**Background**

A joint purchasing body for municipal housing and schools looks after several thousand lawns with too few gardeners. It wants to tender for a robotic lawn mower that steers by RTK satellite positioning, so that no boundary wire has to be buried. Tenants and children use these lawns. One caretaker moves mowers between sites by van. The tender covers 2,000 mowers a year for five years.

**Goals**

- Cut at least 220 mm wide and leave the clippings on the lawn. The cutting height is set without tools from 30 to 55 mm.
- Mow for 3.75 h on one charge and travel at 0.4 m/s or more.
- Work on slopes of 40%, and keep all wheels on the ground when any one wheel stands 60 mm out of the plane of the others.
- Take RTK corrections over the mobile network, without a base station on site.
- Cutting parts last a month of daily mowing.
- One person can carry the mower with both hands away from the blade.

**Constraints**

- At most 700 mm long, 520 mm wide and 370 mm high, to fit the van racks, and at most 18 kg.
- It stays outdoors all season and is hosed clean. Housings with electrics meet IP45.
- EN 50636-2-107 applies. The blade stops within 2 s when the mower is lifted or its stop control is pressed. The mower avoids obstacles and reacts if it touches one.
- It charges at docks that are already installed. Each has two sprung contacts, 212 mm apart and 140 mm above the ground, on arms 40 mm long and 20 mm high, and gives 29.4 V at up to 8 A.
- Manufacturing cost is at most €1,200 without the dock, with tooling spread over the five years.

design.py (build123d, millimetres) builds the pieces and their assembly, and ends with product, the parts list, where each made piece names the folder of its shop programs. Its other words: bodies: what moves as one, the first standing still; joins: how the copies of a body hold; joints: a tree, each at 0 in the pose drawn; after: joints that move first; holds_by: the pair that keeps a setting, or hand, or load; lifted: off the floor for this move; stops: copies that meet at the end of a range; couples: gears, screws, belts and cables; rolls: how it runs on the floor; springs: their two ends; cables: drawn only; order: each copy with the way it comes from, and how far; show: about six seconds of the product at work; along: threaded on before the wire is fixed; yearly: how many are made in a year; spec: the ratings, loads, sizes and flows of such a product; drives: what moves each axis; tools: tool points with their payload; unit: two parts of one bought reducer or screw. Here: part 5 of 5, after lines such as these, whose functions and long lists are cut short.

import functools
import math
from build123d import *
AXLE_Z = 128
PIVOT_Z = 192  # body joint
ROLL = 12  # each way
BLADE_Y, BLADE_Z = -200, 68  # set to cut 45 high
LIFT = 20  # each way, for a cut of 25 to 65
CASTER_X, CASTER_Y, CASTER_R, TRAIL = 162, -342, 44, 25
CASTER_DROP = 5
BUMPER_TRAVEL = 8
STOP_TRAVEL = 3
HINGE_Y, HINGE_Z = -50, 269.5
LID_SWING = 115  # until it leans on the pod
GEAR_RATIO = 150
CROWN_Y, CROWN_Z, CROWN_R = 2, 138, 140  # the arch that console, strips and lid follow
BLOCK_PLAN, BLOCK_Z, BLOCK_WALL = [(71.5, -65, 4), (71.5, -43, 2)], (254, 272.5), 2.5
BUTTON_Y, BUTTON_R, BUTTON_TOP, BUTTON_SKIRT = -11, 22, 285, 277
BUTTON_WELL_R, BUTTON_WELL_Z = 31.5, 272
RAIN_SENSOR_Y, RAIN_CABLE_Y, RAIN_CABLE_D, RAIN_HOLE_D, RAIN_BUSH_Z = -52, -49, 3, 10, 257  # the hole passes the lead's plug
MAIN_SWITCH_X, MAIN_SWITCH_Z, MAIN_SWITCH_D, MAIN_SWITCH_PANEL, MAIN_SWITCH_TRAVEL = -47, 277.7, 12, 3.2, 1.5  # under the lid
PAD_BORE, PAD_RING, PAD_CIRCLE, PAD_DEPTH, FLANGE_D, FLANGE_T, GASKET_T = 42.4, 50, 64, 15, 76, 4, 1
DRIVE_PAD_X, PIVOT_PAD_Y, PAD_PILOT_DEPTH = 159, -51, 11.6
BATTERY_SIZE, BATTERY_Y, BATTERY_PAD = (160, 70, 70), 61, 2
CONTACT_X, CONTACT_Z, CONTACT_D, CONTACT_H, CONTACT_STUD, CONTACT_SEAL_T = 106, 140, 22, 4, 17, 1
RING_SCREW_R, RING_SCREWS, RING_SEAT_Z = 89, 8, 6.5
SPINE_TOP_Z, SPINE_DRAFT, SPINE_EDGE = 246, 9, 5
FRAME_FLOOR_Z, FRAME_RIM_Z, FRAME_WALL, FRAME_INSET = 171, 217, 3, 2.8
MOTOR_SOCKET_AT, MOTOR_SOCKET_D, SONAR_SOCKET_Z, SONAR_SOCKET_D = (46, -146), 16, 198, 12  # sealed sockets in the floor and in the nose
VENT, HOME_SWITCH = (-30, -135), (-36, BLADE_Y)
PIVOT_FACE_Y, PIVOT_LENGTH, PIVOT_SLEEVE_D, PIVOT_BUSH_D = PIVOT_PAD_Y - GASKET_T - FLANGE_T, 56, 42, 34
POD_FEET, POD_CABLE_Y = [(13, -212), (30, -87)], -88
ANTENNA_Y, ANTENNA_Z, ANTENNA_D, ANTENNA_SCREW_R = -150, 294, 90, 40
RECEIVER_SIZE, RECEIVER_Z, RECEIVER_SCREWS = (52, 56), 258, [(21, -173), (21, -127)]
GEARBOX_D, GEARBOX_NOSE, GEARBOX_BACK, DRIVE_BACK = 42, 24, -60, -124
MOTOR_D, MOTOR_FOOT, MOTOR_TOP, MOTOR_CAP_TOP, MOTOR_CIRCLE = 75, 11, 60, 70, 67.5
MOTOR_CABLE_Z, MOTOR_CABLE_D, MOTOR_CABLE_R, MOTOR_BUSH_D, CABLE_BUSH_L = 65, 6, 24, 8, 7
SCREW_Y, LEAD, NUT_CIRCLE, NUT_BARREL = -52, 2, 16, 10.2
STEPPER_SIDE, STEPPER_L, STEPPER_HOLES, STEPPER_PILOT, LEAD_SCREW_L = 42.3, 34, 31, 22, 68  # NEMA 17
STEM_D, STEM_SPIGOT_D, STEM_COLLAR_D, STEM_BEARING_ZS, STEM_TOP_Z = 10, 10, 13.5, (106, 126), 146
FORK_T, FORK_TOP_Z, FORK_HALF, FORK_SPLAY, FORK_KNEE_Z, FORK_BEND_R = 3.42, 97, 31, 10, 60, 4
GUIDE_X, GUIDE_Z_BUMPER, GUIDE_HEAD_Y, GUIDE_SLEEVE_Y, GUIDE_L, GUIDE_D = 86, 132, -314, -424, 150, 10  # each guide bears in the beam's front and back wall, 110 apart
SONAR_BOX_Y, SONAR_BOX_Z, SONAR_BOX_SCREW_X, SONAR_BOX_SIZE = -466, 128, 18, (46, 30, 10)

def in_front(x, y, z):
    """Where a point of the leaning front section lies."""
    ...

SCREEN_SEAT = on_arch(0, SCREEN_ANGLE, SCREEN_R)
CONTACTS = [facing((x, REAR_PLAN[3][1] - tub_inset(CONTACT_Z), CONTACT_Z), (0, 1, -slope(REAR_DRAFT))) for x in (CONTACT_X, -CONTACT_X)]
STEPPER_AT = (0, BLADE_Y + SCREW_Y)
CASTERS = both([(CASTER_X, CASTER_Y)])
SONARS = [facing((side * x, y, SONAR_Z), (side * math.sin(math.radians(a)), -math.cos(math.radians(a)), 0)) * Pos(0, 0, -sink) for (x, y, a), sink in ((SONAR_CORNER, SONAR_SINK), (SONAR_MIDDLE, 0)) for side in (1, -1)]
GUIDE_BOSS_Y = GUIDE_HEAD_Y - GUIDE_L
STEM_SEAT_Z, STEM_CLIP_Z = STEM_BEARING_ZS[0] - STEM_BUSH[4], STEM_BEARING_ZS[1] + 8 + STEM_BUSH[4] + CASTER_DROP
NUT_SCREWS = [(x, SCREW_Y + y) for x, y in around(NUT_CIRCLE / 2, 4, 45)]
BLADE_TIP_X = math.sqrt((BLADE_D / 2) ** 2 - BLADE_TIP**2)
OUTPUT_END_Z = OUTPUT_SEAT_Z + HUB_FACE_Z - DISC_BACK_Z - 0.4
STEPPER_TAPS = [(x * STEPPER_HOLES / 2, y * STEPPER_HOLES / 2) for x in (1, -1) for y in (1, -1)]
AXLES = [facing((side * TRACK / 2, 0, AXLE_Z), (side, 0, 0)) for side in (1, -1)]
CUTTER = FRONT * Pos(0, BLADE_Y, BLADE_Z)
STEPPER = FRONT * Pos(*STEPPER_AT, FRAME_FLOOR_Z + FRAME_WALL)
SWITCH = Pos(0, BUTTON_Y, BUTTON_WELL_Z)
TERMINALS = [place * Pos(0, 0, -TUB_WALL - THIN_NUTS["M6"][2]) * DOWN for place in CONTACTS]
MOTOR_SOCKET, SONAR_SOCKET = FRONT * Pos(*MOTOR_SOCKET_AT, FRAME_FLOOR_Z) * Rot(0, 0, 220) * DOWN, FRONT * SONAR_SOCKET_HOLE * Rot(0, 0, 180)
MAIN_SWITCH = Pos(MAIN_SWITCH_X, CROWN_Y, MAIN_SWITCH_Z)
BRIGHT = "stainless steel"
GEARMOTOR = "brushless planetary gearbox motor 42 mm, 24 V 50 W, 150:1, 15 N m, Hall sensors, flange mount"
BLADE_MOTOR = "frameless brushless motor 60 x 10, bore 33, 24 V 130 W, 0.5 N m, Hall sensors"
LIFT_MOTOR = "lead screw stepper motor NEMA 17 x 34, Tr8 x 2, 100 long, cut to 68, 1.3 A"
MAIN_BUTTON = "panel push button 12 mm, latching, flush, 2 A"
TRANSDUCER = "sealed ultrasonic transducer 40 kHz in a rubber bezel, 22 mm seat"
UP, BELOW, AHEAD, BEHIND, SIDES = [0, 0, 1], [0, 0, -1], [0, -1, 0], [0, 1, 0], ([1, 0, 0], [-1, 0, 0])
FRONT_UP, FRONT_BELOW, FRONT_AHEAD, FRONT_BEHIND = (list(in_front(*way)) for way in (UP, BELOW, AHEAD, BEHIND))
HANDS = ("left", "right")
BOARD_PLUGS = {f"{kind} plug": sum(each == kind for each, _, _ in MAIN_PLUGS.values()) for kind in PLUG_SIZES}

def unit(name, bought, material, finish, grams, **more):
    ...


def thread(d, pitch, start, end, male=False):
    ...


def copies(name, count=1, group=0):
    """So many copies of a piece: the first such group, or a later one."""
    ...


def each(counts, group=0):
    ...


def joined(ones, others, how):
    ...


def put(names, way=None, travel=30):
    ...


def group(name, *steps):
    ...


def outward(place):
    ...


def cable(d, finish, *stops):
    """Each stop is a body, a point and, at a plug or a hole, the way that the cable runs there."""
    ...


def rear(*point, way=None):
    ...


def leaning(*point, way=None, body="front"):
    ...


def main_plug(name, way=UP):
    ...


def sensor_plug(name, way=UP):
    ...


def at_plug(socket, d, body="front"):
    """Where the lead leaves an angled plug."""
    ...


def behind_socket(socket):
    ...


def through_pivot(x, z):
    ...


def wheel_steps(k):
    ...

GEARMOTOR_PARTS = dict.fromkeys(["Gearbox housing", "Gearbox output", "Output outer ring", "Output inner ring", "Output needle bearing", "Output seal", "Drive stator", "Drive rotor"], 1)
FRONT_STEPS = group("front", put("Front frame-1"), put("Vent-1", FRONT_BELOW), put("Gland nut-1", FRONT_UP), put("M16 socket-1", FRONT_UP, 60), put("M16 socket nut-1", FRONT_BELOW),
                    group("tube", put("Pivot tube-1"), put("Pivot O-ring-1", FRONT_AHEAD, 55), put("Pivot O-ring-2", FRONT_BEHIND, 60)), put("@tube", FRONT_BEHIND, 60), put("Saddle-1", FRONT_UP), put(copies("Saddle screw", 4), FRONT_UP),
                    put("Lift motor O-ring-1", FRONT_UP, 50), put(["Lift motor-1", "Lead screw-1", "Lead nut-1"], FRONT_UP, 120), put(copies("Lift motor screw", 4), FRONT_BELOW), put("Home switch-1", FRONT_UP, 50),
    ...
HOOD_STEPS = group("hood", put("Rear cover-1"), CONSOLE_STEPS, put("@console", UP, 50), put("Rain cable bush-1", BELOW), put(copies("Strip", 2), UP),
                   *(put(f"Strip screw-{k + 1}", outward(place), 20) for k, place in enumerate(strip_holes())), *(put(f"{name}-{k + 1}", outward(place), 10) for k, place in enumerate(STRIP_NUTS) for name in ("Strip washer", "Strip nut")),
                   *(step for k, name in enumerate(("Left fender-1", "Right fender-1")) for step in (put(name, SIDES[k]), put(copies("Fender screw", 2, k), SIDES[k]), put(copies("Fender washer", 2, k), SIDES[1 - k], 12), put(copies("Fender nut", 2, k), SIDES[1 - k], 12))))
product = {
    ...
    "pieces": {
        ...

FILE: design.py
        **unit("Main switch", MAIN_BUTTON, "stainless steel 304", BRIGHT, 5, threads=[thread(MAIN_SWITCH_D, 0.75, (0, 0, 0), (0, 0, -12), True)]), **unit("Main button", MAIN_BUTTON, "stainless steel 304", BRIGHT, 0.8),
        **unit("Main switch nut", "panel nut M12 x 0.75", "brass", "nickel", 1.1, threads=[thread(MAIN_SWITCH_D, 0.75, (0, 0, 0), (0, 0, 3))]),
        **unit("Antenna", "multi-band GNSS antenna 90 mm, active, 3.3 V", "aluminium, ceramic, ASA", "white plastic", 130), **unit("Receiver", "RTK receiver module with LTE modem, 5 V 2 W", "FR4", "green", 25),
        **unit("Transducer", TRANSDUCER, "aluminium", "black paint", 5), **unit("Transducer bezel", TRANSDUCER, "rubber", "black rubber", 2.5),
        **unit("Sonar module", "four-channel ultrasonic ranging module 5 V, potted", "epoxy", "black plastic", 22),
        **unit("Gearbox housing", GEARMOTOR, "steel", "steel", 330), **unit("Gearbox output", GEARMOTOR, "steel", "steel", 230, threads=[thread(6, 1, (0, 0, OUTPUT_END_Z), (0, 0, OUTPUT_END_Z - 16))]),
        **unit("Output outer ring", GEARMOTOR, "bearing steel", "steel", 27), **unit("Output inner ring", GEARMOTOR, "bearing steel", "steel", 12), **unit("Output needle bearing", GEARMOTOR, "bearing steel", "steel", 12),
        **unit("Output seal", GEARMOTOR, "rubber", "black rubber", 6), **unit("Drive stator", GEARMOTOR, "steel, copper", "black paint", 340), **unit("Drive rotor", GEARMOTOR, "steel, magnets", "nickel", 115),
        **unit("Blade stator", BLADE_MOTOR, "laminated silicon steel", "steel", 68), **unit("Blade windings", BLADE_MOTOR, "copper, potted", "copper", 70),
        **unit("Blade Hall board", BLADE_MOTOR, "glass-epoxy board", "green", 2), **unit("Blade rotor", BLADE_MOTOR, "steel ring with neodymium magnets", "nickel", 54),
        **unit("Lift motor", LIFT_MOTOR, "aluminium, laminated steel", "black paint", 214, threads=[thread(3, 0.5, (x, y, 0), (x, y, 4.5)) for x, y in STEPPER_TAPS]),
        **unit("Lead screw", LIFT_MOTOR, "stainless steel 304", "steel", 30, threads=[thread(8, LEAD, (0, 0, -3), (0, 0, -LEAD_SCREW_L), True)]),
        **unit("Lead nut", LIFT_MOTOR, "brass", "brass", 14, threads=[thread(8, LEAD, (0, 0, -10), (0, 0, 5))] + [thread(3, 0.5, (x, y - SCREW_Y, 0), (x, y - SCREW_Y, 3.5)) for x, y in NUT_SCREWS]),
    },
    "bodies": {
        "rear": ["Rear tub-1"],
        "lid": each({"Lid": 1, "Lid plate": 1, "Lid magnet": 2}),
        "main button": ["Main button-1"],
        "stop": ["Stop plunger-1", "Stop button-1"],
        **{f"{hand} wheel": each({"Gearbox output": 1, "Output inner ring": 1, "Wheel disc": 1, "Tyre": 1, "Clamp ring": 1, "Ring screw": RING_SCREWS, "Wheel washer": 1, "Wheel bolt": 1, "Hub cap": 1}, k) for k, hand in enumerate(HANDS)},
        **{f"{hand} rotor": copies("Drive rotor", 1, k) for k, hand in enumerate(HANDS)},
        "front": each({"Front frame": 1, "Pivot tube": 1, "Pivot O-ring": 2, "Thrust washer": 1, "Pivot circlip": 1, "Saddle": 1, "Saddle screw": 4, "Vent": 1, "Gland nut": 1, "Sensor board": 1, "Sensor plug": 3, "Sensor screw": 4, "Home switch": 1,
                       "Lift motor": 1, "Lift motor O-ring": 1, "Lift motor screw": 4, "Frame gasket": 1, "Front cover": 1, "Frame screw": 8, "Top panel": 1, "Badge": 1, "Pod seal": 1, "Pod base": 1, "Pod collar": 1, "Pod gasket": 1, "Pod cap": 1, "Pod insert": 1,
                       "Pod cap screw": 4, "Pod foot screw": 4, "Antenna": 1, "Antenna screw": 2, "Receiver": 1, "Receiver screw": 4, "Deck": 1, "Shroud": 1, "Deck screw": 4, "Shroud screw": 4, "Wiper": 1, "Wiper screw": 4,
                       "Guide rod": 2, "Front beam": 1, "Beam screw": 6, "Stem outer ring": 4, "M16 socket": 1, "M16 socket nut": 1, "M16 plug": 1, "M12 socket": 1, "M12 socket nut": 1, "M12 plug": 1}),
        "lead screw": ["Lead screw-1"],
        "cutter": each({"Carrier": 1, "Guide bush": 4, "Home magnet": 1, "Lead nut": 1, "Lead nut screw": 4, "Motor housing": 1, "Motor cap": 1, "Motor screw": 4, "Spindle seal": 1, "Spindle outer ring": 2,
                        "Motor O-ring": 1, "Motor cable bush": 1, "Wave washer": 1, "Blade stator": 1, "Blade windings": 1, "Blade Hall board": 1}),
        "blade": each({"Blade shaft": 1, "Spindle inner ring": 2, "Blade rotor": 1, "Blade hub": 1, "Set screw": 2, "Hub washer": 1, "Hub screw": 1, "Blade": 1, "Blade screw": 4}),
        **{f"{hand} swivel": each({"Stem inner ring": 2, "Stem bush": 2, "Stem spacer": 1}, k) for k, hand in enumerate(HANDS)},
        **{f"{hand} fork": each({"Stem": 1, "Stem circlip": 1, "Lift magnet": 1, "Fork": 1, "Fork washer": 1, "Fork screw": 1, "Hoop": 1, "Caster axle": 1, "Axle washer": 2, "Axle screw": 2, "Hoop screw": 4, "Axle inner ring": 2}, k) for k, hand in enumerate(HANDS)},
        **{f"{hand} caster": each({"Caster disc": 2, "Axle outer ring": 2, "Caster tyre": 1, "Caster screw": 8}, k) for k, hand in enumerate(HANDS)},
        "bumper": each({"Bumper body": 1, "Bumper cap": 1, "Bumper cap screw": 4, "Bumper insert": 2, "Guide screw": 2, "Bumper magnet": 2, "Buffer": 4, "Transducer bezel": 4, "Transducer": 4, "Sonar module": 1, "Sonar screw": 2}),
    },
    "joins": [
        *joined(copies("Hinge pin", 2), ["Console-1"], "press"), ["Lid plate-1", "Lid-1", "glue"], ["Touchscreen-1", "Console-1", "glue"], ["Rain sensor-1", "Console-1", "glue"], ["Stop button-1", "Stop plunger-1", "glue"],
        *joined(copies("Catch magnet", 2), ["Console-1"], "glue"), *joined(copies("Lid magnet", 2), ["Lid-1"], "glue"), ["Rain cable bush-1", "Rear cover-1", "press"], ["Motor cable bush-1", "Motor cap-1", "press"],
        ["Console-1", "Rear cover-1", "glue"],  # bedded in sealant all round the opening; the strips' screws hold it
        # Each plug is drawn in one piece with its socket; only the socket is soldered, and the plug pulls out
        *joined(each(BOARD_PLUGS), ["Main board-1"], "solder"), *joined(copies("Sensor plug", 3), ["Sensor board-1"], "solder"), ["Home switch-1", "Front frame-1", "glue"],
        ["Battery pad-1", "Rear tub-1", "glue"], ["Battery pad-2", "Battery tray-1", "glue"],
        *joined(copies("Hub cap", 2), copies("Wheel disc", 2), "snap"), *joined(copies("Roll pad", 2), ["Rear tub-1"], "glue"), ["Saddle-1", "Pivot tube-1", "clamp"],
        # Plastic bushes are sold 0.1 to 0.2 over the size of their seat, and drawn as pressed in
        *joined(copies("Pivot bush", 2), ["Pivot housing-1"], "press"), *joined(copies("Guide bush", 4), ["Carrier-1"], "press"), *joined(copies("Stem bush", 4), copies("Stem inner ring", 4), "press"),
        ["Pivot circlip-1", "Pivot tube-1", "snap"], ["Top panel-1", "Front cover-1", "glue"], ["Badge-1", "Front cover-1", "glue"], ["Pod insert-1", "Pod cap-1", "glue"],
        # The spindle's upper outer ring has no join: it slides in the cap, and the wave washer keeps it on its balls.
        ["Home magnet-1", "Carrier-1", "glue"], ["Spindle seal-1", "Motor housing-1", "press"], ["Spindle outer ring-1", "Motor housing-1", "press"],
        *joined(copies("Spindle inner ring", 2), ["Blade shaft-1"], "press"), ["Blade stator-1", "Motor housing-1", "glue"], ["Blade rotor-1", "Blade shaft-1", "glue"],
        *joined(copies("Stem outer ring", 4), ["Front beam-1"], "press"), *joined(copies("Stem circlip", 2), copies("Stem", 2), "snap"), *joined(copies("Lift magnet", 2), copies("Stem", 2), "glue"),
        *joined(copies("Axle outer ring", 4), copies("Caster disc", 4), "press"), *joined(copies("Axle inner ring", 4), copies("Caster axle", 2), "press"),
        *joined(copies("Bumper insert", 2), ["Bumper body-1"], "press"),  # knurled, and melted in
        *joined(each({"Bumper magnet": 2, "Buffer": 4}), ["Bumper body-1"], "glue"), *joined(copies("Transducer bezel", 4), ["Bumper body-1"], "press"),
    ],

    "joints": [
        *({"name": f"{hand} {part}", "type": "hinge", "on": "rear", "moves": f"{hand} {part}", "at": list(axle.position), "axis": SIDES[0]} for hand, axle in zip(HANDS, AXLES) for part in ("wheel", "rotor")),
        # The body rolls, and a caster drops, where the lawn is uneven; on a flat floor only when lifted
        {"name": "body roll", "type": "hinge", "on": "rear", "moves": "front", "at": list(in_front(0, PIVOT_FACE_Y, PIVOT_Z)), "axis": FRONT_BEHIND, "range": [-ROLL, ROLL], "holds_by": "load", "lifted": True},
        {"name": "cutting height", "type": "slide", "on": "front", "moves": "cutter", "at": list(CUTTER.position), "axis": FRONT_UP, "range": [-LIFT, LIFT]},
        {"name": "lead screw", "type": "hinge", "on": "front", "moves": "lead screw", "at": list(STEPPER.position), "axis": FRONT_UP},
        {"name": "blade", "type": "hinge", "on": "cutter", "moves": "blade", "at": list(CUTTER.position), "axis": FRONT_UP},
        *(joint for hand, (x, y) in zip(HANDS, CASTERS) for joint in (
            {"name": f"{hand} swivel", "type": "hinge", "on": "front", "moves": f"{hand} swivel", "at": [x, y, STEM_BEARING_ZS[0]], "axis": UP},
            {"name": f"{hand} drop", "type": "slide", "on": f"{hand} swivel", "moves": f"{hand} fork", "at": [x, y, STEM_BEARING_ZS[0]], "axis": BELOW, "range": [0, CASTER_DROP], "holds_by": "load", "lifted": True},
            {"name": f"{hand} caster", "type": "hinge", "on": f"{hand} fork", "moves": f"{hand} caster", "at": [x, y + TRAIL, CASTER_R], "axis": SIDES[0]})),
        {"name": "bumper", "type": "slide", "on": "front", "moves": "bumper", "at": [0, GUIDE_SLEEVE_Y, GUIDE_Z_BUMPER], "axis": BEHIND, "range": [0, BUMPER_TRAVEL]},  # it also swings 2.5 degrees each way in its slots
        {"name": "lid", "type": "hinge", "on": "rear", "moves": "lid", "at": [0, HINGE_Y, HINGE_Z], "axis": SIDES[0], "range": [0, LID_SWING], "holds_by": "hand"},  # shut by its magnets, open by its weight
        {"name": "main switch", "type": "slide", "on": "rear", "moves": "main button", "at": list(MAIN_SWITCH.position), "axis": BELOW, "range": [0, MAIN_SWITCH_TRAVEL], "after": {"lid": 90}, "holds_by": ["Main button-1", "Main switch-1"]},
        {"name": "stop", "type": "slide", "on": "rear", "moves": "stop", "at": list(SWITCH.position), "axis": BELOW, "range": [0, STOP_TRAVEL], "holds_by": ["Stop plunger-1", "Stop switch-1"]},
    ],
    "stops": [
        {"joint": "body roll", "at": ROLL, "between": ["Front frame-1", "Roll pad-1"]}, {"joint": "body roll", "at": -ROLL, "between": ["Front frame-1", "Roll pad-2"]},
        {"joint": "cutting height", "at": -LIFT, "between": ["Guide bush-1", "Deck-1"]}, {"joint": "cutting height", "at": LIFT, "between": ["Guide bush-3", "Front frame-1"]},
        *(stop for k, hand in enumerate(HANDS) for stop in ({"joint": f"{hand} drop", "at": 0, "between": [f"Stem-{k + 1}", f"Stem bush-{2 * k + 1}"]},
                                                             {"joint": f"{hand} drop", "at": CASTER_DROP, "between": [f"Stem circlip-{k + 1}", f"Stem bush-{2 * k + 2}"]})),
        {"joint": "bumper", "at": 0, "between": ["Guide screw-1", "Front beam-1"]}, {"joint": "bumper", "at": BUMPER_TRAVEL, "between": ["Buffer-1", "Front beam-1"]},
        {"joint": "lid", "at": 0, "between": ["Lid magnet-1", "Catch magnet-1"]}, {"joint": "lid", "at": LID_SWING, "between": ["Lid-1", "Pod cap-1"]},
        {"joint": "stop", "at": STOP_TRAVEL, "between": ["Stop plunger-1", "Stop switch-1"]}, {"joint": "main switch", "at": MAIN_SWITCH_TRAVEL, "between": ["Main button-1", "Main switch-1"]},
    ],
    "couples": [
        *({"follows": f"{hand} rotor", "drive": f"{hand} wheel", "ratio": GEAR_RATIO, "between": [f"Drive rotor-{k + 1}", f"Gearbox output-{k + 1}"], "unit": True} for k, hand in enumerate(HANDS)),
        {"follows": "lead screw", "drive": "cutting height", "ratio": -360 / LEAD, "between": ["Lead screw-1", "Lead nut-1"], "unit": True},
    ],
    "drives": [
        *({"joint": f"{hand} wheel", "by": [f"Drive stator-{k + 1}", f"Drive rotor-{k + 1}"], "rated": 7, "peak": 14, "speed": 224} for k, hand in enumerate(HANDS)),
        {"joint": "blade", "by": ["Blade stator-1", "Blade rotor-1"], "rated": 0.5, "peak": 0.7, "speed": 15000},
        {"joint": "cutting height", "by": ["Lift motor-1", "Lead screw-1"], "rated": 100, "peak": 120, "speed": 4},
    ],
    "tools": [{"on": "Blade-1", "at": list((CUTTER * Pos(BLADE_TIP_X, 0, 0)).position), "payload_kg": 0}],
    "springs": [
        *({"copy": f"Bumper spring-{k + 1}", "from": ["bumper", [x, GUIDE_BOSS_Y, GUIDE_Z_BUMPER]], "to": ["front", [x, GUIDE_SLEEVE_Y, GUIDE_Z_BUMPER]]} for k, x in enumerate((GUIDE_X, -GUIDE_X))),
        *({"copy": f"Stem spring-{k + 1}", "from": [f"{hand} fork", [*at, FORK_TOP_Z]], "to": [f"{hand} swivel", [*at, STEM_SEAT_Z]]} for k, (hand, at) in enumerate(zip(HANDS, CASTERS))),
    ],
    "rolls": {"along": AHEAD, "wheels": [[f"{hand} {joint}", f"{tyre_name}-{k + 1}"] for joint, tyre_name in (("wheel", "Tyre"), ("caster", "Caster tyre")) for k, hand in enumerate(HANDS)]},
    # Rails: the pack gives 25.9 V through a 25 A fuse. The contacts charge it with 29.4 V 8 A through two diodes, a MOSFET and a current monitor; the controller lets that flow
    # only while the pack's thermistor reads 0 to 45 degrees C. Pack or dock feed the hood's thin wiring through a 1.5 A fuse of its own.
    # Behind the main switch (0.6 A), a step-down converter gives 5 V 2 A, a regulator 3.3 V 0.3 A from that, and another 12 V for the gate drivers; with it off, the relay drops.
    # The drives' rail, 25.9 V 20 A, lies behind a 30 A relay. The stop switch's first contact feeds its coil and the rail's precharge resistor; the second goes to the controller,
    # which also reads the rail, and so finds a welded contact. A diode leads the braking current back into the pack while the relay is open, and a suppressor clamps the rail.
    # Wheel motors (2.5 A, 5 A peak) and blade motor (5.5 A, 8 A peak): a three-phase bridge each, with pulled-up and filtered Hall inputs, by 8-core cables. All three brake through their bridges.
    # Lift motor (1.3 A): stepper driver, 4-core loom. Sensor board (5 V 0.1 A; lift, bumper and home switches, sonar module), pod (5 V 0.5 A) and touchscreen (5 V 0.2 A): a serial line each, 4-core.
    # Rain sensor (5 V) and thermistor: analogue inputs. A buzzer on the main board warns before the blade starts.
    # The blade, lift, sensor and pod looms cross the body joint in its tube. The four cables of the hood lie in loops, so that it lifts off before they are unplugged.
    "cables": [
        cable(5, "red rubber", rear(-BATTERY_SIZE[0] / 2, 60, 135, way=SIDES[1]), rear(-108, 60, 160, way=UP), rear(-116, 62, 196, way=UP), rear(-100, 66, 214, way=SIDES[0]), main_plug("battery", BELOW)),
        cable(2, "black rubber", rear(-BATTERY_SIZE[0] / 2, 72, 135, way=SIDES[1]), rear(-104, 74, 160, way=UP), rear(-107, 76, 186, way=UP), rear(-100, 77, 194, way=SIDES[0]), main_plug("thermistor", BELOW)),
        cable(3, "red rubber", rear(*(TERMINALS[0] * Pos(0, 21, 2.6)).position, way=UP), rear(CONTACT_X, 94, 190, way=UP), rear(84, 94, 218, way=SIDES[1]), rear(-46, 92, 218, way=SIDES[1]), main_plug("charger", BELOW)),
        cable(3, "black rubber", rear(*(TERMINALS[1] * Pos(0, 21, 2.6)).position, way=UP), rear(-CONTACT_X, 94, 192, way=UP), rear(-86, 92, 214, way=SIDES[0]), main_plug("charger", BELOW)),
        cable(6, "black rubber", main_plug("left drive"), rear(58, 12, 215, way=(-0.5, -1, 0)), rear(36, -8, 188, way=(-0.4, 0, -1)), rear(14, -2, 148, way=BELOW), rear(DRIVE_PAD_X + GASKET_T + DRIVE_BACK, 0, AXLE_Z, way=SIDES[0])),
        cable(6, "black rubber", main_plug("right drive"), rear(-36, 12, 215, way=AHEAD), rear(-34, -8, 188, way=(0.3, 0, -1)), rear(-14, -2, 148, way=BELOW), rear(-DRIVE_PAD_X - GASKET_T - DRIVE_BACK, 0, AXLE_Z, way=SIDES[1])),
        cable(3.5, "grey rubber", main_plug("stop"), rear(-38, 70, 226, way=(-1, -0.5, 0.2)), rear(-86, 36, 230, way=AHEAD), rear(-54, 2, 225, way=(1, -0.2, 0)), rear(-18, -8, 224, way=SIDES[0]), rear(0, BUTTON_Y, BUTTON_WELL_Z - 30, way=UP)),
        cable(3, "grey rubber", main_plug("main switch"), rear(-66, 72, 232, way=(-1, -0.6, 0.3)), rear(-104, 26, 244, way=AHEAD), rear(-84, -18, 240, way=(1, -0.3, -0.1)), rear(-56, -10, 236, way=(1, 1, 0.2)),
              rear(MAIN_SWITCH_X, CROWN_Y, MAIN_SWITCH_Z - 23, way=UP)),
        cable(3.5, "grey rubber", main_plug("screen"), rear(34, 70, 227, way=(1, -0.4, 0.2)), rear(84, 42, 230, way=AHEAD), rear(52, 20, 229, way=SIDES[1]), rear(13, 36, 231, way=(-1, 1, 0.3)), rear(0, SCREEN_SEAT.position.Y, 248, way=UP), rear(*SCREEN_SEAT.position, way=UP)),
        cable(RAIN_CABLE_D, "grey rubber", main_plug("rain"), rear(56, 76, 232, way=(1, -0.4, 0.3)), rear(102, 26, 244, way=AHEAD), rear(62, -26, 240, way=(-1, -0.4, 0)), rear(12, -37, 238, way=(-1, -0.7, 0.1)), rear(0, RAIN_CABLE_Y, 254, way=UP),
              rear(0, RAIN_CABLE_Y, BLOCK_Z[1] - BLOCK_WALL - 2.5, way=UP)),
        cable(MOTOR_CABLE_D, "black rubber", main_plug("blade"), rear(26, 54, 220, way=(0.6, 1, 0)), rear(8, 74, 220, way=SIDES[1]), rear(-6, 50, 212, way=(0, -1, -0.3)), *through_pivot(0, -5), leaning(3, -140, 190), leaning(14, -152, 204),
              leaning(30, -152, 211, way=(1, 0.2, 0)), behind_socket(MOTOR_SOCKET)),
        cable(MOTOR_CABLE_D, "black rubber", at_plug(MOTOR_SOCKET, MOTOR_SOCKET_D), leaning(12, -114, 142, way=(-1, 0, -0.2)), leaning(-4, -132, 134, way=AHEAD, body="cutter"),
              leaning(0, BLADE_Y + MOTOR_D / 2 + 3, BLADE_Z + MOTOR_CABLE_Z, way=AHEAD, body="cutter"), leaning(0, BLADE_Y + MOTOR_CABLE_R, BLADE_Z + MOTOR_CABLE_Z, way=AHEAD, body="cutter")),
        cable(4, "grey rubber", main_plug("lift"), rear(70, 50, 212, way=SIDES[1]), rear(20, 28, 206), *through_pivot(5.5, 1), leaning(4, -190, 210), leaning(0, STEPPER_AT[1] + STEPPER_SIDE / 2 + 5, FRAME_FLOOR_Z + FRAME_WALL + STEPPER_L - 5.5, way=AHEAD)),
        cable(4, "grey rubber", main_plug("sensors"), rear(52, 74, 208), rear(10, 30, 210), *through_pivot(0, 5.5), leaning(22, -200, 212), leaning(30, -260, 212), leaning(24, -310, 212, way=AHEAD), sensor_plug("loom", BELOW)),
        cable(4, "grey rubber", main_plug("pod"), rear(30, 74, 206), rear(-4, 30, 202), *through_pivot(-5.5, 1), leaning(-8, -136, 210, way=UP), leaning(-4, -116, 227, way=BEHIND), leaning(0, POD_CABLE_Y, SPINE_TOP_Z - 4, way=UP),
              leaning(0, POD_CABLE_Y, SPINE_TOP_Z + 6, way=UP), leaning(10, -102, 268, way=(0.3, -1, 0)), leaning(12, ANTENNA_Y + 26, RECEIVER_Z + 4, way=AHEAD)),
        cable(2.5, "black rubber", leaning(0, ANTENNA_Y - 12, RECEIVER_Z + 5, way=UP), leaning(0, ANTENNA_Y, ANTENNA_Z, way=UP)),
        cable(2.5, "grey rubber", sensor_plug("home"), leaning(-36, -310, 206, way=BEHIND), leaning(-34, -250, 196), leaning(HOME_SWITCH[0], HOME_SWITCH[1] - 8, FRAME_FLOOR_Z + FRAME_WALL + 3, way=BEHIND)),
        cable(4, "grey rubber", sensor_plug("sonar"), leaning(0, -359, 207, way=AHEAD), behind_socket(SONAR_SOCKET)),
        cable(4, "grey rubber", at_plug(SONAR_SOCKET, SONAR_SOCKET_D), ("front", (3, -432, 128)), ("bumper", (17, -433, 112), SIDES[0]), ("bumper", (30, -436, 126), UP), ("bumper", (16, -440, 138), SIDES[1]),
              ("bumper", (0, SONAR_BOX_Y + SONAR_BOX_SIZE[2], SONAR_BOX_Z), AHEAD)),
        *(cable(2.5, "black rubber", ("bumper", (side * SONAR_BOX_SIZE[0] / 2, SONAR_BOX_Y + 5, SONAR_BOX_Z + 8), (side, 0, 0)), ("bumper", (side * 70, -462, 152)), ("bumper", tuple((place * Pos(0, 0, -26)).position - Vector(side * 14, 0, 6))),
                ("bumper", tuple((place * Pos(0, 0, -14)).position), outward(place))) for side, place in zip((1, -1), SONARS)),
        *(cable(2.5, "black rubber", ("bumper", (side * 6, SONAR_BOX_Y + 5, SONAR_BOX_Z + SONAR_BOX_SIZE[1] / 2), UP), ("bumper", (side * 8, -459, 166), UP), ("bumper", tuple((place * Pos(0, 0, -14)).position), outward(place)))
          for side, place in zip((1, -1), SONARS[2:])),
    ],
    "order": [
        put("Rear tub-1"),
        *(step for k in (0, 1) for step in (put(copies("Flange gasket", 1, k), SIDES[k]), put(each(GEARMOTOR_PARTS, k), SIDES[k], 140), put(copies("Flange screw", 4, k), SIDES[k]))),
        put("Flange gasket-3", FRONT_AHEAD), group("pivot", put("Pivot housing-1"), put("Pivot bush-1", FRONT_AHEAD), put("Pivot bush-2", FRONT_BEHIND)), put("@pivot", FRONT_AHEAD, 70), put(copies("Flange screw", 4, 2), FRONT_AHEAD),
        put(copies("Roll pad", 2), FRONT_AHEAD), *(put(copies(name, 2), outward(CONTACTS[0])) for name in ("Contact seal", "Charging contact")), *(put(copies(name, 2), outward(TERMINALS[0]), 14) for name in ("Contact nut", "Ring terminal", "Terminal nut")),
        FRONT_STEPS, put("@front", FRONT_AHEAD, 90), put("Thrust washer-1", FRONT_BEHIND, 15), put("Pivot circlip-1", FRONT_BEHIND, 15),
        put("Battery pad-1", UP, 140), put("Battery-1", UP, 140), group("tray", put("Battery tray-1"), put("Battery pad-2", BELOW)), put("@tray", UP, 80), put(copies("Board spacer", 4), UP),
        group("main board", put("Main board-1"), put(each(BOARD_PLUGS), UP)), put("@main board", UP, 70), put(copies("Board screw", 4), UP),
        put("Tub gasket-1", UP), HOOD_STEPS, put("@hood", UP, 130), put(copies("Cover screw", 4), BELOW, 170),
        *(step for k, hand in enumerate(HANDS) for step in (wheel_steps(k), put(f"@{hand} wheel", SIDES[k], 80), *(put(copies(name, 1, k), SIDES[k]) for name in ("Wheel washer", "Wheel bolt", "Hub cap")))),
    ],
    "show": [
        {"move": {"lid": 90}, "seconds": 0.7},
        {"move": {"lid": 0, "cutting height": -LIFT, "blade": 360}, "seconds": 0.9},
        {"move": {"roll": 500, "blade": 3600}, "seconds": 2, "steady": True},
        {"move": {"body roll": 8, "cutting height": LIFT, "blade": 4320}, "seconds": 0.7},
        {"move": {"body roll": 0, "bumper": BUMPER_TRAVEL, "blade": 5040}, "seconds": 0.6},
        {"move": {"roll": 350, "bumper": 0, "left swivel": 180, "right swivel": -180, "blade": 6120}, "seconds": 1},
        {"move": {"stop": STOP_TRAVEL}, "seconds": 0.3},
    ],
    "spec": {"size": [635, 464, 330], "grams": 16700, "volts": 25.9, "watts": 70, "run_hours": 3.75, "ip": 45},
}
